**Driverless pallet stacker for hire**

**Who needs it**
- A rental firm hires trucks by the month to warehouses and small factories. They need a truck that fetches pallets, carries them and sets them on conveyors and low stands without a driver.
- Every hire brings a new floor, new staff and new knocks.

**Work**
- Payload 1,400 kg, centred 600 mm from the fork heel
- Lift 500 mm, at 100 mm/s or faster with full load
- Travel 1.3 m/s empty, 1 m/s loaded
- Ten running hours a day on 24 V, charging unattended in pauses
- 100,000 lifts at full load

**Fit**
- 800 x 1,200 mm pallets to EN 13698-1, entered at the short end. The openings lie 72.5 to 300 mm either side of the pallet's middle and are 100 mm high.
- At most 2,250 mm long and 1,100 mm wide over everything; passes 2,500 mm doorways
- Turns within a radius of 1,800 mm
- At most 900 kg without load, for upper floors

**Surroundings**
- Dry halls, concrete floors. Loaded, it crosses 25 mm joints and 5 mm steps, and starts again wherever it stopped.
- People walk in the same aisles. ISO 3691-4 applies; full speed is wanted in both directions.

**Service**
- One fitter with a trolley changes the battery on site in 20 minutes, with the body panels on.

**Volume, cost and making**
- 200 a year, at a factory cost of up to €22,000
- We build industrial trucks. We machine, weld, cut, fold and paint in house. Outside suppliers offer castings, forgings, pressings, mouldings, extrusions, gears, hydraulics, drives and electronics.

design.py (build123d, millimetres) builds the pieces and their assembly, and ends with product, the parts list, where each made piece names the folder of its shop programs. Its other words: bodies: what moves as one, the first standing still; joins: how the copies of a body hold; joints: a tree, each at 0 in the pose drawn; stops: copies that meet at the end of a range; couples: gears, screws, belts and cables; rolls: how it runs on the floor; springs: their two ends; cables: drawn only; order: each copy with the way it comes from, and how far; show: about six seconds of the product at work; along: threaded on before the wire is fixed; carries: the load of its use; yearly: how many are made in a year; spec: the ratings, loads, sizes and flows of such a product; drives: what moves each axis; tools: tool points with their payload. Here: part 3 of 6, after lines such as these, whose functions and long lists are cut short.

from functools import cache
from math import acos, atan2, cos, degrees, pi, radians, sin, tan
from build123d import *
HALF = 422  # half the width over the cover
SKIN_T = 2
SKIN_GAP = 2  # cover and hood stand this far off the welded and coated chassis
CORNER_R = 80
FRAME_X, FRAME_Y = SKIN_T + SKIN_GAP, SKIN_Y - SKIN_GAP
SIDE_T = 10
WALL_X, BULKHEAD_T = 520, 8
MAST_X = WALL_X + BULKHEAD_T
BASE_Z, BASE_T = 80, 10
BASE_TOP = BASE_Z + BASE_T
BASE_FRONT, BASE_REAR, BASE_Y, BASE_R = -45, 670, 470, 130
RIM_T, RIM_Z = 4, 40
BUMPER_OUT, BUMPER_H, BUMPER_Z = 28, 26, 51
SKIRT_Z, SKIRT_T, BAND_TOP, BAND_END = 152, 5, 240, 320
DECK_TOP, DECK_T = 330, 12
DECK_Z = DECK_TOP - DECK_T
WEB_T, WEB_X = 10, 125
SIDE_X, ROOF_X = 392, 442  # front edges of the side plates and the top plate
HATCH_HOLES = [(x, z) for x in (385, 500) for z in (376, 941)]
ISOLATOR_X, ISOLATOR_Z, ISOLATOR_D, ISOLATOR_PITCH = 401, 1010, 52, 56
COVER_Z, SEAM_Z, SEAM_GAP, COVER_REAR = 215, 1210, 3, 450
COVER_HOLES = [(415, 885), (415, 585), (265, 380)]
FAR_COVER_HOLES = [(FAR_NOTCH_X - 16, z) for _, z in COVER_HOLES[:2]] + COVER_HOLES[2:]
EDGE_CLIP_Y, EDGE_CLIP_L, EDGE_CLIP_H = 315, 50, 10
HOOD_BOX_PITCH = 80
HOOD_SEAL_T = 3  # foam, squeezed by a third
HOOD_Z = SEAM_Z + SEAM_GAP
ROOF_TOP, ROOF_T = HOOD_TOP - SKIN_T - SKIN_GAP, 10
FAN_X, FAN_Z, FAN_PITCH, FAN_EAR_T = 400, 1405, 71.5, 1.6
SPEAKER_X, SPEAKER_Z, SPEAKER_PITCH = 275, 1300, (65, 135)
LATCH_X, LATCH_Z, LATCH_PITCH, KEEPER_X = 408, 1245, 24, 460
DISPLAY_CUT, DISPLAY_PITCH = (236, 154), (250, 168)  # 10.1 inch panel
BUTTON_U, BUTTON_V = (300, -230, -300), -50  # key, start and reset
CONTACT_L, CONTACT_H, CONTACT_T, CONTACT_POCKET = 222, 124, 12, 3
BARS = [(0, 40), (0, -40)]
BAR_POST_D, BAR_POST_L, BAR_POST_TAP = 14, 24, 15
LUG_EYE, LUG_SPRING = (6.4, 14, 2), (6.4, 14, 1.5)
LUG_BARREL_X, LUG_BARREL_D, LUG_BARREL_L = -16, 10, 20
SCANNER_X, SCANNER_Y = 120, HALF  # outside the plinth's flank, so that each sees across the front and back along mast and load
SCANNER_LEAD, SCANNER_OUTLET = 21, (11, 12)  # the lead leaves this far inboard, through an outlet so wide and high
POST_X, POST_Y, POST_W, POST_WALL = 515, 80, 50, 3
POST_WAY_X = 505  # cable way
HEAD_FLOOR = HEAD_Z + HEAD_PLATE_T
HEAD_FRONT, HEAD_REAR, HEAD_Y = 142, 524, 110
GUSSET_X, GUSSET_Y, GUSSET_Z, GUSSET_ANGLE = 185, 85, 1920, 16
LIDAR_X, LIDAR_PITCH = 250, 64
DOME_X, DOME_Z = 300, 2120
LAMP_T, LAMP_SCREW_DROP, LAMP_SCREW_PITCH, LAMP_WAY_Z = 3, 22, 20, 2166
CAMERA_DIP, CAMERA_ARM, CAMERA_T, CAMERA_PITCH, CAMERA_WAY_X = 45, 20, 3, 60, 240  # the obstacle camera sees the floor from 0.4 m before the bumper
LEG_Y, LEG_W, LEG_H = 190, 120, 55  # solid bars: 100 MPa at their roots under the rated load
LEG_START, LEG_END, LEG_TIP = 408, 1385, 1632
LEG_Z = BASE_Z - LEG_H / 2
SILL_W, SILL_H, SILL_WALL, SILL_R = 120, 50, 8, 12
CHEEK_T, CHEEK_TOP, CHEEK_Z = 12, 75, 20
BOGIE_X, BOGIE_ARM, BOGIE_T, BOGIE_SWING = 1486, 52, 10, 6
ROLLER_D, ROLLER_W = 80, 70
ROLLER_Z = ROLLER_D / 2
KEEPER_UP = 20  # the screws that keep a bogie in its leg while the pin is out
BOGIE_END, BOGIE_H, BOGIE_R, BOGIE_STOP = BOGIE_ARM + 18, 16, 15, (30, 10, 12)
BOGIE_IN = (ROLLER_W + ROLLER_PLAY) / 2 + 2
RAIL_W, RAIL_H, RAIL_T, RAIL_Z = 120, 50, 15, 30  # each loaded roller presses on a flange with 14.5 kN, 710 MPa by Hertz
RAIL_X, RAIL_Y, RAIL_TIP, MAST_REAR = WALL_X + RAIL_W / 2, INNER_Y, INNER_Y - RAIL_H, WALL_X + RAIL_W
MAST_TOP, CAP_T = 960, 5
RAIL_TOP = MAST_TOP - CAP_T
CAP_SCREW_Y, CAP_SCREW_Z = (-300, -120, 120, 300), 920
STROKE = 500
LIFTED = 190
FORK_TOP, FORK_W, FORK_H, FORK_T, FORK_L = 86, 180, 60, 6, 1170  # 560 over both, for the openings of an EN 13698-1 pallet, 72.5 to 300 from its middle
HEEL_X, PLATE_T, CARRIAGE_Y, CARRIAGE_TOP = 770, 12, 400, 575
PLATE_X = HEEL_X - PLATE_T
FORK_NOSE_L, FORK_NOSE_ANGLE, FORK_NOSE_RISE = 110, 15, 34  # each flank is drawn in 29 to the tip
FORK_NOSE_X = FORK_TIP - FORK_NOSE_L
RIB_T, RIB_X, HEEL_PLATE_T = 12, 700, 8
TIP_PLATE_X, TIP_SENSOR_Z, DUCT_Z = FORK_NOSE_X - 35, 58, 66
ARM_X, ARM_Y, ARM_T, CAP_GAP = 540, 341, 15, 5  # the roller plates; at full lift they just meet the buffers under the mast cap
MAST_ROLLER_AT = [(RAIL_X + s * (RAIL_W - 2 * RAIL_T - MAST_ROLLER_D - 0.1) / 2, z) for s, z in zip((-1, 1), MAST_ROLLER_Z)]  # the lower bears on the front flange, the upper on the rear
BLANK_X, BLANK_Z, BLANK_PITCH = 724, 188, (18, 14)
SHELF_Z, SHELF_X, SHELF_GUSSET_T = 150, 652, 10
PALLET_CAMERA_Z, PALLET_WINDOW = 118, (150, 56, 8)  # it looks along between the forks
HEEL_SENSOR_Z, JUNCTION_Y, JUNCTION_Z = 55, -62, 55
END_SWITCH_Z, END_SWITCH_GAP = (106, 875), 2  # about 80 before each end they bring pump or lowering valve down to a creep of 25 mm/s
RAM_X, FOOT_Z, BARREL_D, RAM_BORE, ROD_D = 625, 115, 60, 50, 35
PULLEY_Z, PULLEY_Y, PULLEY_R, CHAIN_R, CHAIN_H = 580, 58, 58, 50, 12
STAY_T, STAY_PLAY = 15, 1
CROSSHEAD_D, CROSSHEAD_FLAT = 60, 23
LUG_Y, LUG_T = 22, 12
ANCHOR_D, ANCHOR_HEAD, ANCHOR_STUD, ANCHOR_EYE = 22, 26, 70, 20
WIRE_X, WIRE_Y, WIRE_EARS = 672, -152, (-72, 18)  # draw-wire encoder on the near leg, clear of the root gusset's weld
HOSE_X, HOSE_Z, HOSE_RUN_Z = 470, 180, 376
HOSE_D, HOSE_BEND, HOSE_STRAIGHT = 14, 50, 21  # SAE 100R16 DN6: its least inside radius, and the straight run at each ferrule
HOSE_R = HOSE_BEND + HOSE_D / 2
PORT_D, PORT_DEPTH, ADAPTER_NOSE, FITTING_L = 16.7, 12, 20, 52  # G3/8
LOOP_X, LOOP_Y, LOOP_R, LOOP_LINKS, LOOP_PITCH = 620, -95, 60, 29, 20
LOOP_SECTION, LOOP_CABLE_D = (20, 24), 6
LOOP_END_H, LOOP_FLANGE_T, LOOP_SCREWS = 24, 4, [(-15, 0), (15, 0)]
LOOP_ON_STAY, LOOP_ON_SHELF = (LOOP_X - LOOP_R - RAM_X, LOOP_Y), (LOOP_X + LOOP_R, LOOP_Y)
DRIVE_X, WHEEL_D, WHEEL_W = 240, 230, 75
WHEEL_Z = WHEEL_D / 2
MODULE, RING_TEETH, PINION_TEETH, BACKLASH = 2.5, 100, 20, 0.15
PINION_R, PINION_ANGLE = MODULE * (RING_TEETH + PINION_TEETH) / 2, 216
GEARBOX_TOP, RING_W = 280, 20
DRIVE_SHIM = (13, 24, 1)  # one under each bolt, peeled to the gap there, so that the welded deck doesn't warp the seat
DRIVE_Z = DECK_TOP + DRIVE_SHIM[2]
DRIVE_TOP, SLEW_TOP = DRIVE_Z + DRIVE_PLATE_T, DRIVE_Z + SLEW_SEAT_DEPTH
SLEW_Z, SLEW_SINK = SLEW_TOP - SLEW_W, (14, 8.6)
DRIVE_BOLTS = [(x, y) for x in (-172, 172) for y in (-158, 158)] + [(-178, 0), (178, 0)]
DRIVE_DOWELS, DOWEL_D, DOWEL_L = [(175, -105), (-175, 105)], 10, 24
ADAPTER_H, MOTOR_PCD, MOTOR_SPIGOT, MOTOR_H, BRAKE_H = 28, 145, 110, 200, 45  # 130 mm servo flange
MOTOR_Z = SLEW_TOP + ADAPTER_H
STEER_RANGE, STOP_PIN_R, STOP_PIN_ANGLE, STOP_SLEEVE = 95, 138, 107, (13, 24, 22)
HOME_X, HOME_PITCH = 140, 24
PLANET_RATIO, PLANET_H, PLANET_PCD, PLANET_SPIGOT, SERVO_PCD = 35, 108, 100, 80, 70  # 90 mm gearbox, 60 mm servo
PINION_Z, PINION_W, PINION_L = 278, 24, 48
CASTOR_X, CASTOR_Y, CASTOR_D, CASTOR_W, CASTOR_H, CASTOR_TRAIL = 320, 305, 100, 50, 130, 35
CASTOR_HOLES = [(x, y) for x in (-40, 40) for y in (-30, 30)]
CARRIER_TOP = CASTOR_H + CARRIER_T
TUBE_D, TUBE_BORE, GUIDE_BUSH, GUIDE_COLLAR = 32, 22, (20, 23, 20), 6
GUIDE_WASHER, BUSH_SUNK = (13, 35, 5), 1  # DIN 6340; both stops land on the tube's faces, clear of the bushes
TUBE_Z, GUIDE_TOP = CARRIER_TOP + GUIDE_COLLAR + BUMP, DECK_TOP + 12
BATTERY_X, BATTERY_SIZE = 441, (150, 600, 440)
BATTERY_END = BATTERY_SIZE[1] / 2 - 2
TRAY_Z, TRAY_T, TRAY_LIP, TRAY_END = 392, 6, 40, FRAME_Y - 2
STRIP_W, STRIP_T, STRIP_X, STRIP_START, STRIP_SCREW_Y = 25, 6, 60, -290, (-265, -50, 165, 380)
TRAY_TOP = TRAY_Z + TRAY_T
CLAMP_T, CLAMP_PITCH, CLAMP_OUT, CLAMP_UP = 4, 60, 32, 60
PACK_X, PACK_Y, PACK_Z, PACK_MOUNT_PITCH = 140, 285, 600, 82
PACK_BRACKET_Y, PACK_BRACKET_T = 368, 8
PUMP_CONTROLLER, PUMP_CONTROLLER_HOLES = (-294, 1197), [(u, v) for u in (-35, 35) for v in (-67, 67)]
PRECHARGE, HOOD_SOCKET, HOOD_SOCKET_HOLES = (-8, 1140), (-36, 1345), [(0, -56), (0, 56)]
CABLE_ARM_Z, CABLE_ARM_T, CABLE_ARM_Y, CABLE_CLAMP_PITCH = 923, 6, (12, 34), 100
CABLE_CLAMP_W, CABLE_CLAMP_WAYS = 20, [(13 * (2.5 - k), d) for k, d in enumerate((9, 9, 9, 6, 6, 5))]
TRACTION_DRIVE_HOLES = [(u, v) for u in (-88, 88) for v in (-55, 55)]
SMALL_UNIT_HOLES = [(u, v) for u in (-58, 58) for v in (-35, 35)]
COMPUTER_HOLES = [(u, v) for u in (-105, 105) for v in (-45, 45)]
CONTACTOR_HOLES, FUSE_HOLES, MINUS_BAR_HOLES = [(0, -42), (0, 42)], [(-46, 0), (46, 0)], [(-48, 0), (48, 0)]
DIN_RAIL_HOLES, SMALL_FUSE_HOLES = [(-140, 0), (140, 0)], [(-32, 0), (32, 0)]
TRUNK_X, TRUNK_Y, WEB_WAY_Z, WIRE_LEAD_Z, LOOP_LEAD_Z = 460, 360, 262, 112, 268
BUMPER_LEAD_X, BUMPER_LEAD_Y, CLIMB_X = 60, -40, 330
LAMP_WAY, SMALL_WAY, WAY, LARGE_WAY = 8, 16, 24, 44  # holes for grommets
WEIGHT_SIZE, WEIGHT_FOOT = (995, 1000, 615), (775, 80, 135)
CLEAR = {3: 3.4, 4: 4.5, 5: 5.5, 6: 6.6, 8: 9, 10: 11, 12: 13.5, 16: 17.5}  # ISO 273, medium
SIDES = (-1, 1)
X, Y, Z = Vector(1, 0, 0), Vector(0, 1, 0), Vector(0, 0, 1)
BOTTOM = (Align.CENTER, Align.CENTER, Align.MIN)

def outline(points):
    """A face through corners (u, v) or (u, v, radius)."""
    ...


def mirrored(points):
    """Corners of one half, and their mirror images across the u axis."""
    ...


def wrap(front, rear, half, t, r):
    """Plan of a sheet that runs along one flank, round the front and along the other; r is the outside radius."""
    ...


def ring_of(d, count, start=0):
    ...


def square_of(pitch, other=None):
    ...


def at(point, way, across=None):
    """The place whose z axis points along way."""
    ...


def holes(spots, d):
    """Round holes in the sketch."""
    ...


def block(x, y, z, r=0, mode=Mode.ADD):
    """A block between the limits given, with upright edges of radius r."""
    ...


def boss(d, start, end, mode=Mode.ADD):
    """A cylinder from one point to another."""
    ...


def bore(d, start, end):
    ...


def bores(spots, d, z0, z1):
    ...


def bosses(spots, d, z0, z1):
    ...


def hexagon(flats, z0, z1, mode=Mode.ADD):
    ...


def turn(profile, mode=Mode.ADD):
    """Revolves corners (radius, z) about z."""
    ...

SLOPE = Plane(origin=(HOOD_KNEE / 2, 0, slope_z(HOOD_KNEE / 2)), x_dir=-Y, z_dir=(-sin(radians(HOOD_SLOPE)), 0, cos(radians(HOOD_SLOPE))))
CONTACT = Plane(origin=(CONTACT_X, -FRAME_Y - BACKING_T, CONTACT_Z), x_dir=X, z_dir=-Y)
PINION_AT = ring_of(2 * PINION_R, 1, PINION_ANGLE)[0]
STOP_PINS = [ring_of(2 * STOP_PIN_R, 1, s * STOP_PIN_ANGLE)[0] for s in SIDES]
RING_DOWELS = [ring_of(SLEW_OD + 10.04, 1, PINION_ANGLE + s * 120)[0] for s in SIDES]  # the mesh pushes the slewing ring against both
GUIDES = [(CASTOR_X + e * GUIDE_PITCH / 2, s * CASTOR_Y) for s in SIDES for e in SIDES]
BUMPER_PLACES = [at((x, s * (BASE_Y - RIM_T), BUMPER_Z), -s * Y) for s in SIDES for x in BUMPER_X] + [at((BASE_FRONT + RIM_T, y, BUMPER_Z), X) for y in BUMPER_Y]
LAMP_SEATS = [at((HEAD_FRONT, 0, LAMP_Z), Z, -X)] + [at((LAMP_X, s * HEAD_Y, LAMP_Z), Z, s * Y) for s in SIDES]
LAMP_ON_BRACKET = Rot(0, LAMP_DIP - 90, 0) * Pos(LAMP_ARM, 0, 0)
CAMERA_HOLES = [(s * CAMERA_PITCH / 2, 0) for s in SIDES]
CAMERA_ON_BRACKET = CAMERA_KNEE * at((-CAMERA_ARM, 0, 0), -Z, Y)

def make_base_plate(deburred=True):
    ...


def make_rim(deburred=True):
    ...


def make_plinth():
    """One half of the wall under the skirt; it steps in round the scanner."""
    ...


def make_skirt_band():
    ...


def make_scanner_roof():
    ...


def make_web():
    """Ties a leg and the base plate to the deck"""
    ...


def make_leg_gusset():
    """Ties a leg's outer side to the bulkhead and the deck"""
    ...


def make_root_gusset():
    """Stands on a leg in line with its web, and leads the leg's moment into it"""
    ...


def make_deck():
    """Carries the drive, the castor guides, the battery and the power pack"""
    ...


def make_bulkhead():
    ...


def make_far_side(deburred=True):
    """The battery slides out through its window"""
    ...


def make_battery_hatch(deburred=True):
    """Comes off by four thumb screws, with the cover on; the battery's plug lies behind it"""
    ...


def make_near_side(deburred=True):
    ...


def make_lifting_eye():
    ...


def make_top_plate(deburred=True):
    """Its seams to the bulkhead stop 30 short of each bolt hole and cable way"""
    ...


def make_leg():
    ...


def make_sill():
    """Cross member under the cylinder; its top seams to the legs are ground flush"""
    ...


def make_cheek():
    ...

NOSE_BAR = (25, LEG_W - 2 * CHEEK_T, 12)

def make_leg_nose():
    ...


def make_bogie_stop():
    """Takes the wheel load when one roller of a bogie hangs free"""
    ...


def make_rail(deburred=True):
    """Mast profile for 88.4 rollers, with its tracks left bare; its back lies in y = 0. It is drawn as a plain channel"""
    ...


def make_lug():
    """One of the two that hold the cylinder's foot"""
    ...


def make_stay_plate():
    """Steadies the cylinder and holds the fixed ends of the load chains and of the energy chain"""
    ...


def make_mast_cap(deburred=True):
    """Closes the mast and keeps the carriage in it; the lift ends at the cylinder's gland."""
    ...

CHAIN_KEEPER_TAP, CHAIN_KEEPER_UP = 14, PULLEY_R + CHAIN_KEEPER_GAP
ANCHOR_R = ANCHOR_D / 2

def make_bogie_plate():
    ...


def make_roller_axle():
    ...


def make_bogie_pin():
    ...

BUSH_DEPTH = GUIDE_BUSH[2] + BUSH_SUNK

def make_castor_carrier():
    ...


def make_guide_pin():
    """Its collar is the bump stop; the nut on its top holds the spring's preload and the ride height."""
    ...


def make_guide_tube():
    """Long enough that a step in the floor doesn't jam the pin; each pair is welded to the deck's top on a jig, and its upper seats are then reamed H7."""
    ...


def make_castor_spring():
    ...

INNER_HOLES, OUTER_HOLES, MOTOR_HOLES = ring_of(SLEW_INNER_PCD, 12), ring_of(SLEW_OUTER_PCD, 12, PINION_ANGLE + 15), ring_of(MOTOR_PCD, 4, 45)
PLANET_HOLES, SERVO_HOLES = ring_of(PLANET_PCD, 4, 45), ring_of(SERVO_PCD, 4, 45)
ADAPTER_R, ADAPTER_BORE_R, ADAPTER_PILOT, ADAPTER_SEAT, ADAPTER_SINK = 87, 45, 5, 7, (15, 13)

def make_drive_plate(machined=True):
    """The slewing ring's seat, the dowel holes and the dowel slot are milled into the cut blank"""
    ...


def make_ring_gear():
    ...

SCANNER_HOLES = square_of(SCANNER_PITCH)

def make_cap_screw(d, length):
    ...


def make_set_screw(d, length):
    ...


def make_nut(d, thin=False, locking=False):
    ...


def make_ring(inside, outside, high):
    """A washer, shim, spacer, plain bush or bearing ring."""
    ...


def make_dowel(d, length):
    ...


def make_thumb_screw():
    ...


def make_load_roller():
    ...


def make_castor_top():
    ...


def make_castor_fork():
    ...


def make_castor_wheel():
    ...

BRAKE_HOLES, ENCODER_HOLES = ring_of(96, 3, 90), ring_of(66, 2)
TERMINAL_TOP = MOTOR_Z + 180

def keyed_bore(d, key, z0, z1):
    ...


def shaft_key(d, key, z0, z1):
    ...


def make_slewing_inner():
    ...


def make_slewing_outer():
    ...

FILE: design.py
def make_traction_stator():
    with BuildPart() as motor:
        block((-65, 65), (-65, 65), (0, 14), 12)
        turn([(0, -5), (MOTOR_SPIGOT / 2 - 0.02, -5), (MOTOR_SPIGOT / 2 - 0.02, 14), (62, 14), (62, MOTOR_H), (0, MOTOR_H)])
        for k in range(6):  # cooling grooves
            turn([(57, 30 + 14 * k), (63, 30 + 14 * k), (63, 36 + 14 * k), (57, 36 + 14 * k)], Mode.SUBTRACT)
        block((50, 102), (-42, 42), (122, TERMINAL_TOP - MOTOR_Z), 6)
        bosses([(84, y) for y in (-26, 0, 26)], 18, TERMINAL_TOP - MOTOR_Z, TERMINAL_TOP - MOTOR_Z + 10)
        bores([(0, 0)], 25.05, -5, MOTOR_H)
        bores([(0, 0)], 72, 24.9, MOTOR_H - 29.9)
        bores(MOTOR_HOLES, CLEAR[8], 0, 14)
        bores(BRAKE_HOLES, 6, MOTOR_H - 14, MOTOR_H)
    return motor.part


def make_traction_rotor():
    top = MOTOR_H + BRAKE_H
    with BuildPart() as rotor:
        turn([(0, -55), (10, -55), (10.99, -54), (10.99, -6), (12.5, -6), (12.5, 25), (35.5, 25), (35.5, MOTOR_H - 30), (12.5, MOTOR_H - 30), (12.5, MOTOR_H), (7.49, MOTOR_H),
            (7.49, top - 10), (4, top - 10), (4, top + 18), (0, top + 18)])
        shaft_key(22, 6, -50, -16)
        shaft_key(15, 5, MOTOR_H + 4, MOTOR_H + 20)
        block((3, 5), (-5, 5), (top, top + 18), mode=Mode.SUBTRACT)  # flat for the encoder
    return rotor.part


def make_brake_case():
    with BuildPart() as brake:
        turn([(14, 0), (56, 0), (56, BRAKE_H - 2), (54, BRAKE_H), (14, BRAKE_H), (14, 20.1), (40, 20.1), (40, 5.9), (14, 5.9)])
        with BuildSketch(Plane.XZ.rotated((0, 0, 85))):  # stirrup of the hand release
            with Locations((60, 21)):
                Rectangle(4, 14)
        revolve(axis=Axis.Z, revolution_arc=190)
        boss(8, (0, -63, 21), (0, -55, 21))
        boss(8, (0, 55, 21), (0, 63, 21))
        boss(8, (-63, 0, 16), (-63, 0, 100))
        boss(20, (-63, 0, 100), (-63, 0, 125))
        bores(BRAKE_HOLES, CLEAR[6], 0, BRAKE_H)
        bores(ENCODER_HOLES, 3, BRAKE_H - 9, BRAKE_H)
    return brake.part


def make_brake_disc():
    with BuildPart() as disc:
        boss(78, (0, 0, 6), (0, 0, 20))
        keyed_bore(15, 5, 0, 21)
    return disc.part


def make_encoder_case():
    with BuildPart() as case:
        block((-37, 37), (-7, 7), (0, 2), 4)
        turn([(0, 0), (26, 0), (26, 30), (24, 32), (0, 32)])
        bores([(0, 0)], 16.05, 0, 22)
        bores([(0, 0)], 40, 9.9, 12.1)
        bores(ENCODER_HOLES, CLEAR[3], 0, 2)
    return case.part


def make_encoder_disc():
    with BuildPart() as disc:
        turn([(4, 1), (8, 1), (8, 10), (19, 10), (19, 12), (8, 12), (8, 20), (4, 20)])
        block((3, 5), (-3, 3), (1, 20))
    return disc.part


def make_planetary_case():
    with BuildPart() as case:
        block((-45, 45), (-45, 45), (0, 10), 13)
        boss(PLANET_SPIGOT - 0.04, (0, 0, -8), (0, 0, PLANET_H - 22))
        block((-31, 31), (-31, 31), (PLANET_H - 22, PLANET_H), 6)
        bores([(0, 0)], 30.05, -8, PLANET_H)
        bores([(0, 0)], 60, 29.9, 70.1)
        bores([(0, 0)], 50, PLANET_H - 4, PLANET_H)
        bores(PLANET_HOLES, CLEAR[6], 0, 10)
        bores(SERVO_HOLES, 4, PLANET_H - 12, PLANET_H)
    return case.part


def make_planetary_output():
    end, collar = PINION_Z + 1 - DRIVE_TOP, PINION_Z + PINION_L - DRIVE_TOP
    with BuildPart() as shaft:
        turn([(0, end), (10, end), (10.99, end + 1), (10.99, collar), (15, collar), (15, 30), (29, 30), (29, 56), (0, 56)])
        shaft_key(22, 6, end + 5, collar - 5)
        bores([(0, 0)], 8, end, end + 22)
    return shaft.part


def make_planetary_input():
    with BuildPart() as sun:
        turn([(0, 56.1), (20, 56.1), (20, 70), (15, 70), (15, PLANET_H - 6), (0, PLANET_H - 6)])
        keyed_bore(14, 5, PLANET_H - 32, PLANET_H)
    return sun.part


SERVO_H, SERVO_GLANDS = 120, ring_of(30, 3)


def make_servo_stator():
    with BuildPart() as servo:
        block((-30, 30), (-30, 30), (0, 8), 5)
        boss(49.96, (0, 0, -3), (0, 0, 0))
        extrude(Plane.XY.offset(8) * outline(mirrored([(30, 12), (12, 30), (-12, 30), (-30, 12)])), amount=SERVO_H - 33, dir=Z)
        boss(54, (0, 0, SERVO_H - 25), (0, 0, SERVO_H))  # absolute encoder
        bosses(SERVO_GLANDS, 14, SERVO_H, SERVO_H + 10)
        bores([(0, 0)], 14.05, -3, SERVO_H - 10)
        bores([(0, 0)], 33, 14.9, 80.1)
        bores(SERVO_HOLES, CLEAR[4], 0, 8)
    return servo.part


def make_servo_rotor():
    with BuildPart() as rotor:
        turn([(0, -30), (6.99, -30), (6.99, 15), (16, 15), (16, 80), (6.99, 80), (6.99, SERVO_H - 11), (0, SERVO_H - 11)])
        shaft_key(14, 5, -27, -8)
    return rotor.part


def make_home_switch():
    with BuildPart() as switch:
        block((-10, 10), (-17, 17), (0, 12), 2)
        bores([(0, s * HOME_PITCH / 2) for s in SIDES], CLEAR[3], 0, 12)
        bores([(0, s * HOME_PITCH / 2) for s in SIDES], 6.5, 8, 12)
    return switch.part


# ================================================================ Bought units: hydraulics
PISTON_Z, PISTON_H = 205, 45
GLAND_Z = PISTON_Z + PISTON_H + STROKE / 2


def make_cylinder_barrel():
    with BuildPart() as barrel:
        turn([(0, FOOT_Z + 30), (BARREL_D / 2, FOOT_Z + 30), (BARREL_D / 2, GLAND_Z), (35, GLAND_Z), (35, GLAND_Z + 30), (26, GLAND_Z + 36), (0, GLAND_Z + 36)])
        extrude(Plane.XZ * outline([(-24, FOOT_Z + 30), (-24, FOOT_Z - 24, 23), (24, FOOT_Z - 24, 23), (24, FOOT_Z + 30)]), amount=LUG_Y - LUG_T / 2 - 0.5, both=True)
        bore(25, (0, -20, FOOT_Z), (0, 20, FOOT_Z))
        bores([(0, 0)], RAM_BORE, PISTON_Z - 1, GLAND_Z)
        bores([(0, 0)], ROD_D + 0.05, GLAND_Z, GLAND_Z + 36)
        bores([(0, 0)], 10, HOSE_Z - 5, PISTON_Z)
        bore(PORT_D, (-BARREL_D / 2, 0, HOSE_Z), (-14, 0, HOSE_Z))  # G3/8 port with burst valve
        bore(8, (-14, 0, HOSE_Z), (0, 0, HOSE_Z))
    return barrel.part


def make_cylinder_rod():
    seat, piston = PULLEY_Z - CROSSHEAD_FLAT, RAM_BORE / 2 - 0.025
    with BuildPart() as rod:
        turn([(0, PISTON_Z), (piston, PISTON_Z), (piston, PISTON_Z + PISTON_H), (ROD_D / 2, PISTON_Z + PISTON_H), (ROD_D / 2, seat), (12.48, seat), (12.48, seat + 44),
            (11.5, seat + 45), (0, seat + 45)])
    return rod.part


PACK_FACE, PACK_OUTLET = 65, (56, -27, 0)  # from the pack's axis to its mounting face and its port


def make_power_pack():
    with BuildPart() as pack:
        block((-56, 56), (-55, PACK_FACE), (-30, 30), 4)  # manifold with relief and check valves
        turn([(0, -250), (70, -250, 14), (70, -48, 10), (52, -48), (52, -30), (0, -30)])  # 3 litre tank
        turn([(0, 30), (57, 30), (57, 180), (59, 180), (59, 220, 8), (0, 220)])  # motor
        bosses([(0, -25), (0, 25)], 10, 220, 244)
        boss(38, (0, -55, 0), (0, -115, 0))  # lowering valve
        boss(12, (56, 35, 0), (72, 35, 0))
        boss(28, (72, 35, 0), (84, 35, 0))  # knob that lowers the forks by hand, reached through the battery hatch
        bore(PORT_D, (40, PACK_OUTLET[1], 0), PACK_OUTLET)  # G3/8 outlet
        boss(26, (-50, -30, -62), (-78, -47, -48))  # filler and breather
        for s in SIDES:
            bore(10, (s * PACK_MOUNT_PITCH / 2, PACK_FACE - 18, 0), (s * PACK_MOUNT_PITCH / 2, PACK_FACE, 0))
    return pack.part


def make_port_adapter():
    r = PORT_D / 2
    with BuildPart() as adapter:
        hexagon(22, 0, 8)
        turn([(0, -PORT_DEPTH), (r - 1, -PORT_DEPTH), (r, 1 - PORT_DEPTH), (r, ADAPTER_NOSE - 1), (r - 1, ADAPTER_NOSE), (0, ADAPTER_NOSE)])
        bores([(0, 0)], 8, -PORT_DEPTH, ADAPTER_NOSE)
    return adapter.part


def make_hose_fitting():
    """Swaged on the hose; its swivel nut, 25.4 over the corners, passes both large grommets."""
    with BuildPart() as fitting:
        hexagon(22, ADAPTER_NOSE - 10, ADAPTER_NOSE + 6)
        turn([(0, ADAPTER_NOSE + 6), (7, ADAPTER_NOSE + 6), (7, ADAPTER_NOSE + 9), (10, ADAPTER_NOSE + 10), (10, FITTING_L), (0, FITTING_L)])
        bores([(0, 0)], PORT_D, 0, ADAPTER_NOSE)
        bores([(0, 0)], 8, 0, FITTING_L)
    return fitting.part

MOUNT_H = PACK_BRACKET_Y - PACK_BRACKET_T - PACK_Y - PACK_FACE


def make_wire_encoder():
    """Its wire leaves along z."""
    with BuildPart() as encoder:
        block((WIRE_EARS[0] - 8, WIRE_EARS[1] + 8), (-14, 14), (0, 4), 4)
        block((-64, 10), (-22, 22), (0, 50), 6)
        boss(10, (0, 0, 50), (0, 0, 55))
        bores([(u, 0) for u in WIRE_EARS], CLEAR[5], 0, 4)
    return encoder.part


def make_energy_chain_end():
    """Takes the first link, and grips both cables."""
    (deep, wide), flange = (v / 2 for v in LOOP_SECTION), LOOP_SCREWS[1][0] + 5
    with BuildPart() as end:
        block((-flange, flange), (-wide, wide), (0, LOOP_FLANGE_T), 3)
        block((-deep, deep), (-wide, wide), (LOOP_FLANGE_T, LOOP_END_H), 1)
        with BuildSketch():
            SlotOverall(2 * LOOP_CABLE_D, LOOP_CABLE_D, 90)
        extrude(amount=LOOP_END_H, mode=Mode.SUBTRACT)
        bores(LOOP_SCREWS, CLEAR[4], 0, LOOP_FLANGE_T)
    return end.part


def make_wire_eye():
    with BuildPart() as eye:
        hexagon(8, 0, 8)
        boss(5, (0, 0, -9), (0, 0, 0))
    return eye.part


# ================================================================ Bought units: supply and controls
BATTERY_PLUG, BATTERY_BUS_Y = (-55, 240), 160
BATTERY_TAPS = [[(s * CLAMP_PITCH / 2, y, CLAMP_UP - STRIP_T) for y in (BATTERY_END, BATTERY_END - 16)] for s in SIDES]


def make_battery():
    long, wide, high = (v / 2 for v in BATTERY_SIZE)
    with BuildPart() as battery:
        block((-long + 2, long - 2), (-BATTERY_END, BATTERY_END), (0, 2 * high - 40), 6)
        block((-long, long), (-wide, wide), (2 * high - 40, 2 * high), 8)
        x, y = BATTERY_PLUG
        block((x - 14, x + 14), (y - 28, y + 28), (2 * high, 2 * high + 16), 3)  # keyed 320 A plug; a charger takes it when the battery is flat
        boss(18, (x, BATTERY_BUS_Y, 2 * high), (x, BATTERY_BUS_Y, 2 * high + 12))  # CAN socket
        for s in SIDES:  # grips
            block((-50, 50), sorted((s * (wide - 14), s * wide)), (2 * high - 85, 2 * high - 55), mode=Mode.SUBTRACT)
        for start, end in BATTERY_TAPS:
            bore(8, start, end)
    return battery.part


def make_charge_lug():
    """Angled; its cable leaves along z."""
    hole, wide, t = LUG_EYE
    with BuildPart() as lug:
        with BuildSketch():
            with Locations((LUG_BARREL_X / 2, 0)):
                SlotCenterToCenter(abs(LUG_BARREL_X), wide)
            holes([(0, 0)], hole)
        extrude(amount=t)
        bosses([(LUG_BARREL_X, 0)], LUG_BARREL_D, t, LUG_BARREL_L)
    return lug.part


def make_isolator():
    with BuildPart() as isolator:
        block((-35, 35), (-35, 35), (0, 6), 6)
        turn([(0, -50), (ISOLATOR_D / 2, -50), (ISOLATOR_D / 2, 0), (22, 6), (22, 14), (0, 14)])
        block((-7, 7), (-26, 26), (14, 32), 6)
        bosses([(-15, 0), (15, 0)], 14, -68, -50)
        bores(square_of(ISOLATOR_PITCH), CLEAR[5], 0, 6)
    return isolator.part


STUD_TOP = 76
TRACTION_STUDS = [(60, 38), (-60, -38), (-12, -38), (20, -38), (52, -38)]  # B+, B-, U, V, W
PUMP_STUDS = [(-28, -35), (0, -35), (28, -35)]  # B+, M-, B-


def make_traction_drive():
    with BuildPart() as drive:
        block((-96, 96), (-64, 64), (0, 8), 5)
        block((-78, 78), (-62, 62), (8, 55), 6)
        bosses(TRACTION_STUDS, 14, 55, STUD_TOP)
        block((-60, 10), (28, 48), (55, 64), 2)
        bores(TRACTION_DRIVE_HOLES, CLEAR[5], 0, 8)
    return drive.part


def make_pump_controller():
    with BuildPart() as controller:
        block((-45, 45), (-75, 75), (0, 8), 5)
        block((-43, 43), (-58, 58), (8, 55), 6)
        bosses(PUMP_STUDS, 14, 55, STUD_TOP)
        block((-32, 32), (28, 48), (55, 64), 2)
        bores(PUMP_CONTROLLER_HOLES, CLEAR[5], 0, 8)
    return controller.part


def make_small_unit(high, fins):
    """The steering drive and the converter: one footprint."""
    with BuildPart() as unit:
        block((-65, 65), (-44, 44), (0, 4), 3)
        block((-50, 50), (-44, 44), (4, high), 3)
        for k in range(fins):
            block((-42 + 12 * k, -36 + 12 * k), (-24, 24), (high - 10, high), mode=Mode.SUBTRACT)
        for s in SIDES:
            block((-36, 36), sorted((s * 28, s * 41)), (high, high + 10), 1)
        bores(SMALL_UNIT_HOLES, CLEAR[4], 0, 4)
    return unit.part


def make_computer():
    with BuildPart() as computer:
        block((-113, 113), (-58, 58), (0, 4), 3)
        block((-96, 96), (-62, 62), (4, 62), 4)
        for k in range(14):
            block((-88 + 13 * k, -81 + 13 * k), (-30, 62), (48, 62), mode=Mode.SUBTRACT)
        block((-80, 80), (-56, -38), (62, 68), 1)
        bores(COMPUTER_HOLES, CLEAR[4], 0, 4)
    return computer.part


def make_contactor():
    with BuildPart() as contactor:
        block((-14, 14), (-50, 50), (0, 4), 5)
        block((-27, 27), (-32, 32), (4, 58), 8)
        bosses([(-15, -12), (15, -12)], 14, 58, STUD_TOP)
        block((-9, 9), (16, 26), (58, 66), 1)
        bores(CONTACTOR_HOLES, CLEAR[5], 0, 4)
    return contactor.part


def make_charge_contactor():
    with BuildPart() as contactor:
        block((-14, 14), (-50, 50), (0, 4), 5)
        block((-27, 27), (-32, 32), (4, 58), 8)
        bosses([(u, v) for u in (-15, 15) for v in (-18, 8)], 14, 58, STUD_TOP)
        block((-9, 9), (20, 30), (58, 66), 1)
        bores(CONTACTOR_HOLES, CLEAR[5], 0, 4)
    return contactor.part


def make_stud_block(studs, screws):
    """A fuse holder or the minus bar."""
    with BuildPart() as base:
        block((-56, 56), (-16, 16), (0, 8), 5)
        block((-38, 38), (-16, 16), (8, 52), 3)
        block((-34, 34), (-9, 9), (52, 58), 2)
        bosses([(u, 0) for u in studs], 14, 58, STUD_TOP)
        bores(screws, CLEAR[5], 0, 8)
    return base.part


SMALL_STUD_TOP = 34


def make_small_fuse():
    with BuildPart() as holder:
        block((-38, 38), (-13, 13), (0, 4), 4)
        block((-25, 25), (-13, 13), (4, 24), 2)
        bosses([(-15, 0), (15, 0)], 9, 24, SMALL_STUD_TOP)
        bores(SMALL_FUSE_HOLES, CLEAR[4], 0, 4)
    return holder.part


def make_precharge_relay():
    with BuildPart() as relay:
        block((-38, 38), (-20, 20), (0, 4), 4)
        block((-25, 25), (-20, 20), (4, 24), 2)
        bosses([(-15, -8), (15, -8)], 9, 24, SMALL_STUD_TOP)
        block((-9, 9), (6, 16), (24, SMALL_STUD_TOP), 1)
        bores(SMALL_FUSE_HOLES, CLEAR[4], 0, 4)
    return relay.part


SOCKET_H, HOOD_PLUG_H = 30, 95


def make_hood_socket():
    """Its terminals lie in two rows beside the plug."""
    with BuildPart() as socket:
        block((-35, 35), (-62, 62), (0, 4), 4)
        block((-35, 35), (-48, 48), (4, SOCKET_H), 2)
        block((-12, 12), (-30, 30), (SOCKET_H - 12, SOCKET_H), 3, Mode.SUBTRACT)
        bores(HOOD_SOCKET_HOLES, CLEAR[4], 0, 4)
    return socket.part


def make_hood_plug():
    with BuildPart() as plug:
        block((-12, 12), (-30, 30), (SOCKET_H - 11, SOCKET_H), 3)
        block((-16, 16), (-36, 36), (SOCKET_H, HOOD_PLUG_H - 20), 5)
        boss(22, (0, 0, HOOD_PLUG_H - 20), (0, 0, HOOD_PLUG_H))
    return plug.part


HOOD_BOX = (100, 120, 38)


def make_hood_box():
    wide, high, deep = HOOD_BOX
    with BuildPart() as box:
        block((-wide / 2, wide / 2), (-high / 2, high / 2), (0, deep), 5)
        bores([(s * HOOD_BOX_PITCH / 2, 0) for s in SIDES], 4, 0, 10)
    return box.part


def make_cable_clamp():
    """Two halves with rubber inserts, drawn as one"""
    half = CABLE_CLAMP_PITCH / 2
    with BuildPart() as clamp:
        block((-half - 8, half + 8), (-CABLE_CLAMP_W / 2, CABLE_CLAMP_W / 2), (-15, 15), 2)
        for u, d in CABLE_CLAMP_WAYS:
            bores([(u, 0)], d, -15, 15)
        for s in SIDES:
            bore(CLEAR[5], (s * half, -CABLE_CLAMP_W / 2, 0), (s * half, CABLE_CLAMP_W / 2, 0))
    return clamp.part


def make_din_rail():
    with BuildPart() as rail:  # EN 60715 top hat, 35 x 7.5
        hat = [(17.5, 7.5), (12.5, 7.5), (12.5, 1), (-12.5, 1), (-12.5, 7.5), (-17.5, 7.5), (-17.5, 6.5), (-13.5, 6.5), (-13.5, 0), (13.5, 0), (13.5, 6.5), (17.5, 6.5)]
        extrude(Plane.YZ * outline(hat), amount=150, both=True)
        bores(DIN_RAIL_HOLES, CLEAR[4], 0, 1)
    return rail.part


def make_din_unit(wide, high, deep, ways):
    with BuildPart() as unit:
        block((-wide / 2, wide / 2), (-high / 2, high / 2), (4, deep), 1)
        block((-wide, wide), (-17.5, 17.5), (0, 7.5), mode=Mode.SUBTRACT)
        for k in range(1, ways):
            u = wide * (k / ways - 0.5)
            block((u - 0.5, u + 0.5), (-high, high), (deep - 4, deep), mode=Mode.SUBTRACT)
    return unit.part


def make_terminal_strip():
    with BuildPart() as strip:
        block((-10, 10), (-36, 36), (0, 4), 2)
        block((-10, 10), (-24, 24), (4, 24), 1)
        bores([(0, s * 30) for s in SIDES], CLEAR[4], 0, 4)
    return strip.part


def make_junction_box():
    with BuildPart() as box:
        block((-28, 28), (-25, 25), (0, 36), 5)
        bores([(s * 18, 0) for s in SIDES], CLEAR[4], 0, 36)
    return box.part


@cache
def make_barrel_sensor(d, length):
    with BuildPart() as sensor:
        turn([(0, -length), (d / 2 - 2, -length), (d / 2 - 2, 6 - length), (d / 2, 6 - length), (d / 2, -0.5), (d / 2 - 0.5, 0), (0, 0)])
    return sensor.part


# ================================================================ Bought units: scanners, lamps and hood fittings
def make_corner_scanner():
    """Hangs from its base."""
    with BuildPart() as scanner:
        block((-27, 27), (-27, 27), (-30, 0), 6)
        turn([(0, -47), (23, -47, 3), (26, -30), (0, -30)])
        bosses([(0, SCANNER_LEAD)], SCANNER_OUTLET[0], 0, SCANNER_OUTLET[1])
        bores(SCANNER_HOLES, 3, -8, 0)
    return scanner.part


def make_navigation_lidar():
    with BuildPart() as lidar:
        block((-42, 42), (-42, 42), (0, 24), 10)
        turn([(0, 24), (36, 24), (40, 50), (42, 50), (42, 60, 6), (0, 60)])
        bores(square_of(LIDAR_PITCH), 5, 0, 12)
    return lidar.part


def make_camera(wide, high, deep):
    with BuildPart() as camera:
        block((-wide / 2, wide / 2), (-high / 2, high / 2), (0, deep), 6)
        bores([(-0.3 * wide, 0), (0, 0), (0.3 * wide, 0)], 12, deep - 1.5, deep)
        bores(CAMERA_HOLES, 4, 0, 8)
    return camera.part


def make_dome_antenna():
    with BuildPart() as dome:
        turn([(0, -13), (8, -13), (8, 0), (44, 0), (44, 24, 12), (0, 27)])
    return dome.part


def make_lamp_body():
    with BuildPart() as lamp:
        turn([(0, 9), (4, 9), (4, 0), (24, 0, 8), (24, -30), (29, -34), (29, -48), (25, -48), (25, -44), (0, -44)])
    return lamp.part


def make_lamp_lens():
    with BuildPart() as lens:
        turn([(0, -44), (25, -44), (25, -50), (14, -56, 30), (0, -56)])
    return lens.part


def make_panel_button(head, high):
    """A 22 mm control with its contact block."""
    with BuildPart() as button:
        top = [(15, 8), (11, 8), (11, 13), (head / 2, 14), (head / 2, high - 3, 5), (0, high)] if head > 30 else [(15, high - 3), (12, high - 3), (12, high), (0, high)]
        turn([(0, -48), (10, -48), (10, -14), (11, -14), (11, 0), (15, 0)] + top)
    return button.part


def make_display():
    with BuildPart() as display:
        block((-135, 135), (-94, 94), (0, 7), 8)
        block((-112.5, 112.5), (-64.5, 64.5), (6, 7), mode=Mode.SUBTRACT)
        block((1 - DISPLAY_CUT[0] / 2, DISPLAY_CUT[0] / 2 - 1), (1 - DISPLAY_CUT[1] / 2, DISPLAY_CUT[1] / 2 - 1), (-36, 0), 4)
        bores(square_of(*DISPLAY_PITCH), 4, 0, 5.5)
    return display.part


def make_display_glass():
    with BuildPart() as glass:
        block((-111, 111), (-63, 63), (6, 7))
    return glass.part


def make_fan():
    with BuildPart() as fan:
        block((-40, 40), (-40, 40), (0, 25), 4)
        bores([(0, 0)], 76, 0, 25)
        boss(30, (0, 0, 2), (0, 0, 25))
        for k in range(7):
            with Locations(Rot(0, 0, k * 360 / 7) * Pos(25, 0, 11) * Rot(35, 0, 0)):
                Box(22, 18, 1.2)
        for k in range(2):
            with Locations(Rot(0, 0, 45 + 90 * k) * Pos(0, 0, 23.5)):
                Box(80, 4, 3)
        bores(square_of(FAN_PITCH), 4, 0, 25)
    return fan.part


def make_fan_guard():
    with BuildPart() as guard:
        for r in (9, 13, 20, 28, 36):
            turn([(r - 0.9, 1), (r + 0.9, 1), (r + 0.9, 3), (r - 0.9, 3)])
        boss(12, (0, 0, 1), (0, 0, 2.5))
        for k in range(2):
            with Locations(Rot(0, 0, 45 + 90 * k)):
                Box(FAN_PITCH / cos(pi / 4), 1.8, FAN_EAR_T, align=BOTTOM)
        bosses(square_of(FAN_PITCH), 8, 0, FAN_EAR_T)
        bores(square_of(FAN_PITCH), CLEAR[4], 0, 2)
    return guard.part


def make_speaker():
    with BuildPart() as speaker:
        block((-42, 42), (-74, 74), (0, 38), 5)
        turn([(0, 0), (38, 0), (12, 12), (0, 9)], Mode.SUBTRACT)
        bores(square_of(*SPEAKER_PITCH), 4, 0, 10)
    return speaker.part


# ================================================================ Bought units: trim and fittings
def make_bumper():
    front, half = BASE_FRONT - BUMPER_OUT, BASE_Y + BUMPER_OUT
    with BuildPart() as bumper:
        extrude(Plane.XY.offset(BUMPER_Z) * wrap(front, BASE_REAR + 12, half, BUMPER_OUT, BASE_R + BUMPER_OUT), amount=BUMPER_H / 2, both=True)
        outer = [e for e in bumper.edges() if abs(e.center().Z - BUMPER_Z) > 1 and (e.bounding_box().min.X < front + 0.1 or abs(e.center().Y) > half - 0.1)]
        fillet(outer, 11)
        with Locations(*[p * Pos(0, 0, -RIM_T) for p in BUMPER_PLACES]):
            Hole(3, 10)
    return bumper.part


def make_seam_trim():
    with BuildPart() as trim:
        extrude(Plane.XY.offset(SEAM_Z - 7) * wrap(-3, COVER_REAR, HALF + 3, 3, CORNER_R + 3), amount=SEAM_GAP + 14)
        extrude(Plane.XY.offset(SEAM_Z) * wrap(0, COVER_REAR, HALF, SKIN_T, CORNER_R), amount=SEAM_GAP)
    return trim.part


def make_edge_clip():
    """Sits on the cover's lower edge and keeps it off the skirt band."""
    front = low = -SKIN_GAP
    with BuildPart() as clip:
        section = [(front, low, 1.5), (FRAME_X, low, 1.5), (FRAME_X, EDGE_CLIP_H), (SKIN_T, EDGE_CLIP_H), (SKIN_T, 0), (0, 0), (0, EDGE_CLIP_H), (front, EDGE_CLIP_H, 1.5)]
        extrude(Plane.XZ * outline(section), amount=EDGE_CLIP_L / 2, both=True)
    return clip.part


def make_hood_seal():
    """Runs up both frame sides and over the top plate, under the hood's rear edge"""
    with BuildPart() as seal:
        block((ROOF_X, COVER_REAR), (-FRAME_Y - HOOD_SEAL_T, FRAME_Y + HOOD_SEAL_T), (HOOD_Z, ROOF_TOP + HOOD_SEAL_T))
        block((ROOF_X, COVER_REAR), (-FRAME_Y, FRAME_Y), (HOOD_Z, ROOF_TOP), mode=Mode.SUBTRACT)
    return seal.part


def make_latch():
    """Over-centre toggle with its wire loop."""
    end = KEEPER_X + 10.5 - LATCH_X
    with BuildPart() as latch:
        extrude(Plane.XZ * outline([(-21, 0), (21, 0), (21, 9, 4), (-8, 12, 20), (-21, 8, 2)]), amount=9, both=True)
        for x in (6, end):
            boss(3, (x, -12.7, 5), (x, 12.7, 5))
        for s in SIDES:
            boss(2.8, (6, s * 11.2, 5), (end, s * 11.2, 5))
        bores([(s * LATCH_PITCH / 2, 0) for s in SIDES], 4, 0, 6.5)
    return latch.part


def make_latch_keeper():
    lip = SKIN_GAP + SKIN_T + 6.6
    with BuildPart() as keeper:
        extrude(Plane.XZ * outline([(-6, 0), (9, 0), (9, lip), (12, lip), (12, lip + 2), (7, lip + 2, 2), (7, 2), (-6, 2)]), amount=9, both=True)
        bores([(0, s * 5) for s in SIDES], CLEAR[3], 0, 2)
    return keeper.part


def make_cable_clip():
    with BuildPart() as clip:
        block((-7, 7), (-7, 7), (0, 20), 2)
        bore(9, (-7, 0, 14), (7, 0, 14))
        bores([(0, 0)], 4, 0, 9)
    return clip.part


def make_buffer():
    with BuildPart() as buffer:
        turn([(0, -CAP_GAP), (5, -CAP_GAP), (6, 1 - CAP_GAP), (6, 0), (0, 0)])
    return buffer.part


@cache
def make_grommet(d):
    """Pushed into a hole of diameter d as far as its flange."""
    long = 12
    with BuildPart() as grommet:
        turn([(d / 2 - 1.2, -long), (d / 2 - 0.5, -long), (d / 2, 1 - long), (d / 2, 0), (d / 2 + 2, 0), (d / 2 + 2, 1.5), (d / 2 - 1.2, 1.5)])
    return grommet.part


def make_lamp_grommet():
    """Its lip springs out behind the head's wall."""
    r = LAMP_WAY / 2
    with BuildPart() as grommet:
        turn([(r - 1.2, -SKIN_T - 2), (r - 0.3, -SKIN_T - 2), (r + 0.6, -SKIN_T), (r, -SKIN_T), (r, 0), (r + 2, 0), (r + 2, 1.5), (r - 1.2, 1.5)])
    return grommet.part


def make_test_weight():
    """Its origin is the middle of the face that lies on the forks."""
    (long, wide, high), (foot_l, foot_w, foot_h) = WEIGHT_SIZE, WEIGHT_FOOT
    hook = outline([(-20, -5), (85, -5, 55), (85, -140, 48), (20, -140, 14), (20, -106, 12), (48, -106, 14), (48, -42, 22), (-20, -42)])
    with BuildPart() as weight:
        block((-long / 2, long / 2), (-wide / 2, wide / 2), (0, high), 6)
        for s in SIDES:
            block((-long / 2 + 68, -long / 2 + 68 + foot_l), sorted((s * (wide / 2 - foot_w), s * (wide / 2 - 4))), (-foot_h, 0))
            for e, way in ((1, Vector(1, s * 0.3)), (-1, Vector(0, s))):
                corner = (e * (long / 2 - 4) + (14 if e < 0 else 0), s * (wide / 2 - 8), high)
                extrude(Plane(origin=corner, x_dir=way.normalized(), z_dir=way.normalized().cross(Z)) * hook, amount=9, both=True)
    return weight.part


# ================================================================ Places
UP, RAM_UP, DRIVE = Pos(0, 0, LIFTED), Pos(RAM_X, 0, LIFTED / 2), Pos(DRIVE_X, 0, 0)
FLIP = Rot(180, 0, 0)
PLANET = DRIVE * Pos(*PINION_AT, DRIVE_TOP) * Rot(0, 0, PINION_ANGLE)
SERVO = PLANET * Pos(0, 0, PLANET_H)
MESH = Rot(0, 0, 180 / PINION_TEETH)  # a gap of the pinion faces a tooth of the ring
HUB = at((DRIVE_X, 0, WHEEL_Z), Y)
CASTORS = [Pos(CASTOR_X, s * CASTOR_Y, 0) for s in SIDES]
BOGIES = [Pos(BOGIE_X, s * LEG_Y, ROLLER_Z) for s in SIDES]
AXLES = [b * at((e * BOGIE_ARM, 0, 0), Y) for b in BOGIES for e in SIDES]
ROLLER_SEATS = [a * turned * Pos(0, 0, ROLLER_W / 2 - 14) for a in AXLES for turned in (Pos(), FLIP)]
CHEEK_Y = [s * LEG_Y + e * (LEG_W - CHEEK_T) / 2 for s in SIDES for e in SIDES]
STOP_REACH = BOGIE_END - BOGIE_R
STOP_UP = STOP_REACH * sin(radians(BOGIE_SWING)) + (BOGIE_H - BOGIE_R) * cos(radians(BOGIE_SWING)) + BOGIE_R  # where a swung plate's corner comes to
BOGIE_STOPS = [b * Pos(f * STOP_REACH, e * (LEG_W / 2 - CHEEK_T - BOGIE_STOP[1] / 2), STOP_UP + BOGIE_STOP[2] / 2) for b in BOGIES for e in SIDES for f in SIDES]
MAST_ROLLERS = [UP * at((x, s * (ARM_Y - ARM_T / 2), z), s * Y) for s in SIDES for x, z in MAST_ROLLER_AT]
BLANKS = [UP * at((BLANK_X, s * (ARM_Y + ARM_T / 2), BLANK_Z), s * Y) for s in SIDES]
FORK_NOSES = [UP * Pos(FORK_NOSE_X, s * LEG_Y + e * (FORK_W / 2 - FORK_T), 0) * Rot(0, 0, -e * FORK_NOSE_ANGLE) * Pos(0, e * FORK_T / 2, 0) for s in SIDES for e in SIDES]
PULLEYS = [RAM_UP * at((0, s * PULLEY_Y, PULLEY_Z), s * Y) for s in SIDES]
CHAIN_KEEPER_AT = RAM_UP * Pos(0, 0, PULLEY_Z + CHAIN_KEEPER_UP)
CHAIN_ENDS = [Pos(RAM_X - CHAIN_R, 0, DECK_TOP), UP * Pos(RAM_X + CHAIN_R, 0, SHELF_Z + PLATE_T)]
ANCHOR_PLATES = [p * Pos(0, s * PULLEY_Y, 0) for p in CHAIN_ENDS for s in SIDES]
LOOP_ENDS = [Pos(RAM_X, 0, DECK_TOP) * Pos(*LOOP_ON_STAY), UP * Pos(*LOOP_ON_SHELF, SHELF_Z + PLATE_T)]
ANCHOR_UP = 24
CHAIN_PINS = [p * at((0, -ANCHOR_R, ANCHOR_UP + ANCHOR_EYE), Y) for p in ANCHOR_PLATES]
FOOT = at((RAM_X, -LUG_Y - LUG_T / 2, FOOT_Z), Y)
GUARDS = [Pos(SCANNER_X, s * SCANNER_Y, SKIRT_Z) * Rot(0, 0, 90 + 90 * s) for s in SIDES]
TIP_SENSORS = [UP * at((TIP_PLATE_X + 6, s * LEG_Y, TIP_SENSOR_Z), X) for s in SIDES]
HEEL_SENSOR = UP * at((PLATE_X, 0, HEEL_SENSOR_Z), -X)
JUNCTION = UP * at((PLATE_X, JUNCTION_Y, JUNCTION_Z), -X)
END_SWITCHES = [at((WALL_X, -ARM_Y, z), -X) for z in END_SWITCH_Z]
PACK_MOUNTS = [at((PACK_X + s * PACK_MOUNT_PITCH / 2, PACK_Y + PACK_FACE, PACK_Z), Y) for s in SIDES]
PORTS = [at((RAM_X - BARREL_D / 2, 0, HOSE_Z), -X), Pos(PACK_X, PACK_Y, PACK_Z) * at(PACK_OUTLET, X)]
HOSE_ENDS = [(p * Pos(0, 0, FITTING_L)).position for p in PORTS]
HOSE_KNEES = [(p * Pos(0, 0, FITTING_L + HOSE_STRAIGHT + HOSE_R)).position for p in PORTS]
DIN_UNITS = {"safety": -68, "switch": 25, "terminals": 93}
WEDGE = Pos(POST_X - POST_W / 2, 0, GUSSET_Z) * Rot(0, GUSSET_ANGLE, 0)
CAMERAS = [WEDGE * CAMERA_ON_BRACKET, UP * at((RIB_X + SHELF_GUSSET_T, 0, PALLET_CAMERA_Z), X)]
ISOLATOR = at((ISOLATOR_X, FRAME_Y, ISOLATOR_Z), Y)
TRAY, BATTERY_CLAMP = Pos(BATTERY_X, 0, TRAY_Z), Pos(BATTERY_X, BATTERY_END, TRAY_TOP)
LAMPS = [seat * LAMP_ON_BRACKET for seat in LAMP_SEATS]
DOMES = [at((DOME_X, s * HEAD_Y, DOME_Z), s * Y) for s in SIDES]
BAR_SEAT = CONTACT_T - CONTACT_POCKET
SMALL_WAYS = [Pos(BUMPER_LEAD_X, BUMPER_LEAD_Y, BASE_TOP), at((WALL_X, WIRE_Y, WIRE_LEAD_Z), -X), at((WALL_X, LOOP_Y, LOOP_LEAD_Z), -X),
    *[p * Pos(0, 0, -t) * FLIP for p, t in zip(LOOP_ENDS, (STAY_T, PLATE_T))], UP * at((RIB_X, LOOP_Y + LOOP_CABLE_D / 2, PALLET_CAMERA_Z), -X), Pos(CAMERA_WAY_X, 0, HEAD_FLOOR)]
WAYS = [at((POST_WAY_X, s * POST_Y, z), way) for z, way in ((ROOF_TOP - ROOF_T, -Z), (HEAD_FLOOR, Z)) for s in SIDES]
LARGE_WAYS = [Pos(TRUNK_X, s * TRUNK_Y, DECK_TOP) for s in SIDES] + [at((TRUNK_X, -LEG_Y - WEB_T / 2, WEB_WAY_Z), -Y), Pos(HOSE_X, 0, DECK_TOP), at((WALL_X, 0, HOSE_Z), -X)]


def flank(x, z, out=0):
    """The same place on both flanks, with z pointing out."""
    return [at((x, s * (HALF + out), z), s * Y) for s in SIDES]


def on(place, spots, z=0):
    """Places at the spots (u, v) of a plane or place."""
    return [Location(place) * Pos(u, v, z) for u, v in spots]


BUTTONS = on(SLOPE, [(u, BUTTON_V) for u in BUTTON_U])
FANS = flank(FAN_X, FAN_Z, -SKIN_T - FAN_EAR_T)  # the outer guard's ears lie between wall and fan
FAN_GUARDS = FANS + [p * Pos(0, 0, -25) * FLIP for p in FANS]
FAN_SCREW_SEATS = flank(FAN_X, FAN_Z) + [p * Pos(0, 0, FAN_EAR_T) for p in FAN_GUARDS[2:]]
LAMP_SCREWS = [p * at((LAMP_T, s * LAMP_SCREW_PITCH / 2, -LAMP_SCREW_DROP), X) for p in LAMP_SEATS for s in SIDES]
BAR_POSTS = [p * FLIP for p in on(CONTACT, BARS, BAR_SEAT)]
LUGS = [p * Pos(0, 0, BAR_POST_L) for p in BAR_POSTS]
COVER_SEATS = [flank(*spot)[k] for pair in zip(COVER_HOLES, FAR_COVER_HOLES) for k, spot in enumerate(pair)]
HOOD_BOX_AT = flank(SPEAKER_X, SPEAKER_Z)[1]

if __name__ == "__main__":
    assembly = Compound(children=[
        Pos(0, 0, BASE_Z) * make_base_plate(),  # Base plate-1
        Pos(0, 0, RIM_Z) * make_rim(),  # Rim-1
        *[Pos(0, 0, (BASE_TOP + SKIRT_Z) / 2) * turned * make_plinth() for turned in (FLIP, Pos())],  # Plinth
        Pos() * make_skirt_band(),  # Skirt band-1
        *[Pos(0, 0, SKIRT_Z + SKIRT_T / 2) * turned * make_scanner_roof() for turned in (FLIP, Pos())],  # Scanner roof
        *[Pos(0, s * LEG_Y, 0) * make_web() for s in SIDES],  # Web
        *[Pos(0, s * (LEG_Y + (LEG_W - WEB_T) / 2), 0) * make_leg_gusset() for s in SIDES],  # Leg gusset
        *[Pos(0, s * LEG_Y, 0) * make_root_gusset() for s in SIDES],  # Root gusset
        Pos(0, 0, DECK_Z) * make_deck(),  # Deck-1
        Pos(WALL_X, 0, 0) * make_bulkhead(),  # Bulkhead-1
        Pos(0, SIDE_T / 2 - FRAME_Y, 0) * make_near_side(),  # Near side-1
        Pos(0, FRAME_Y - SIDE_T / 2, 0) * make_far_side(),  # Far side-1
        *[Pos(0, s * (FRAME_Y - SIDE_T / 2), 0) * make_lifting_eye() for s in SIDES],  # Lifting eye
        Pos(0, FRAME_Y, 0) * make_battery_hatch(),  # Battery hatch-1
        *[at((x, FRAME_Y + SKIN_T, z), Y) * make_thumb_screw() for x, z in HATCH_HOLES],  # Hatch screw
        Pos(0, 0, ROOF_TOP - ROOF_T) * make_top_plate(),  # Top plate-1
        *[Pos(LEG_START, s * LEG_Y, LEG_Z) * make_leg() for s in SIDES],  # Leg
        Pos(RAM_X, 0, BASE_Z - SILL_H / 2) * make_sill(),  # Sill-1
        *[Pos(0, y, 0) * make_cheek() for y in CHEEK_Y],  # Cheek
        *[p * make_bogie_stop() for p in BOGIE_STOPS],  # Bogie stop
        *[Pos(LEG_TIP - NOSE_BAR[0] / 2 - 4, s * LEG_Y, CHEEK_TOP - NOSE_BAR[2] / 2 - 2) * make_leg_nose() for s in SIDES],  # Leg nose
        *[Pos(RAIL_X, s * RAIL_Y, RAIL_Z) * Rot(0, 0, 90 + 90 * s) * make_rail() for s in SIDES],  # Rail
        *[Pos(RAM_X, s * LUG_Y, FOOT_Z) * make_lug() for s in SIDES],  # Lug
        Pos(RAM_X, 0, DECK_TOP) * make_stay_plate(),  # Stay plate-1

        Pos() * make_mast_cap(),  # Mast cap-1
        *[at((MAST_X + CAP_T, y, CAP_SCREW_Z), X) * make_cap_screw(8, 16) for y in CAP_SCREW_Y],  # Mast cap screw
        *[Pos(RAIL_X + 10, s * ARM_Y, RAIL_TOP) * make_buffer() for s in SIDES],  # Lift buffer
        # Bogies
        *[b * Pos(0, e * (BOGIE_IN + BOGIE_T / 2), 0) * make_bogie_plate() for b in BOGIES for e in SIDES],  # Bogie plate
        *[b * at((0, e * BOGIE_IN, 0), e * Y) * make_ring(20, 23, BOGIE_T) for b in BOGIES for e in SIDES],  # Bogie bush
        *[b * at((0, 0, 0), Y) * make_bogie_pin() for b in BOGIES],  # Bogie pin
        *[at((BOGIE_X, y, ROLLER_Z - 19), -Z) * make_set_screw(6, 10) for y in CHEEK_Y],  # Bogie set screw
        *[b * at((0, e * LEG_W / 2, KEEPER_UP), e * Y) * make_set_screw(6, 20) for b in BOGIES for e in SIDES],  # Bogie keeper screw
        *[a * make_roller_axle() for a in AXLES],  # Roller axle
        *[a * make_load_roller() for a in AXLES],  # Load roller
        *[p * make_ring(20, 28.6, 14) for p in ROLLER_SEATS],  # Roller bearing inner
        *[p * make_ring(28.6, 47, 14) for p in ROLLER_SEATS],  # Roller bearing outer
        *[p * Pos(0, 0, 14) * make_ring(20.1, 28, 2) for p in ROLLER_SEATS],  # Roller shim
        # Castors
        *[c * Pos(0, 0, CASTOR_H) * make_castor_carrier() for c in CASTORS],  # Castor carrier
        *[c * make_castor_top() for c in CASTORS],  # Castor top
        *[c * make_castor_fork() for c in CASTORS],  # Castor fork
        *[c * at((CASTOR_TRAIL, 0, CASTOR_D / 2), Y) * make_castor_wheel() for c in CASTORS],  # Castor wheel
        *[p * make_cap_screw(8, 30) for c in CASTORS for p in on(c, CASTOR_HOLES, CARRIER_TOP)],  # Castor screw
        *[p * FLIP * make_nut(8, locking=True) for c in CASTORS for p in on(c, CASTOR_HOLES, CASTOR_H - 6)],  # Castor nut
        *[p * make_guide_pin() for p in on(Pos(), GUIDES, CARRIER_TOP)],  # Guide pin
        *[p * FLIP * make_nut(12, locking=True) for p in on(Pos(), GUIDES, CASTOR_H)],  # Guide foot nut
        *[p * make_castor_spring() for p in on(Pos(), GUIDES, CARRIER_TOP)],  # Castor spring
        *[p * make_guide_tube() for p in on(Pos(), GUIDES, TUBE_Z)],  # Guide tube
        *[p * make_ring(*GUIDE_BUSH) for z in (TUBE_Z + BUSH_SUNK, GUIDE_TOP - BUSH_DEPTH) for p in on(Pos(), GUIDES, z)],  # Guide bush
        *[p * make_ring(*GUIDE_WASHER) for p in on(Pos(), GUIDES, GUIDE_TOP)],  # Guide washer
        *[p * make_nut(12, locking=True) for p in on(Pos(), GUIDES, GUIDE_TOP + GUIDE_WASHER[2])],  # Guide top nut
        # Steered drive
        DRIVE * Pos(0, 0, DRIVE_Z) * make_drive_plate(),  # Drive plate-1
        *[p * make_ring(*DRIVE_SHIM) for p in on(DRIVE, DRIVE_BOLTS, DECK_TOP)],  # Drive shim
        *[p * make_cap_screw(12, 30) for p in on(DRIVE, DRIVE_BOLTS, DRIVE_TOP)],  # Drive bolt
        *[p * make_dowel(DOWEL_D, DOWEL_L) for p in on(DRIVE, DRIVE_DOWELS, DECK_Z) + on(DRIVE, RING_DOWELS, DRIVE_TOP - DOWEL_L)],  # Drive dowel
        *[p * make_ring(*STOP_SLEEVE) for p in on(DRIVE, STOP_PINS, DRIVE_TOP)],  # Steering stop sleeve
        *[p * make_cap_screw(12, 35) for p in on(DRIVE, STOP_PINS, DRIVE_TOP + STOP_SLEEVE[2])],  # Steering stop screw
        DRIVE * Pos(0, 0, SLEW_Z) * make_slewing_outer(),  # Slewing outer ring-1
        DRIVE * Pos(0, 0, SLEW_Z) * make_slewing_inner(),  # Slewing inner ring-1
        *[p * FLIP * make_cap_screw(8, 30) for p in on(DRIVE, OUTER_HOLES, SLEW_Z + SLEW_SINK[1])],  # Slewing outer screw
        *[p * make_cap_screw(8, 80) for p in on(DRIVE, INNER_HOLES, MOTOR_Z - ADAPTER_SINK[1])],  # Slewing inner screw
        DRIVE * Pos(0, 0, GEARBOX_TOP) * make_ring_gear(),  # Ring gear-1
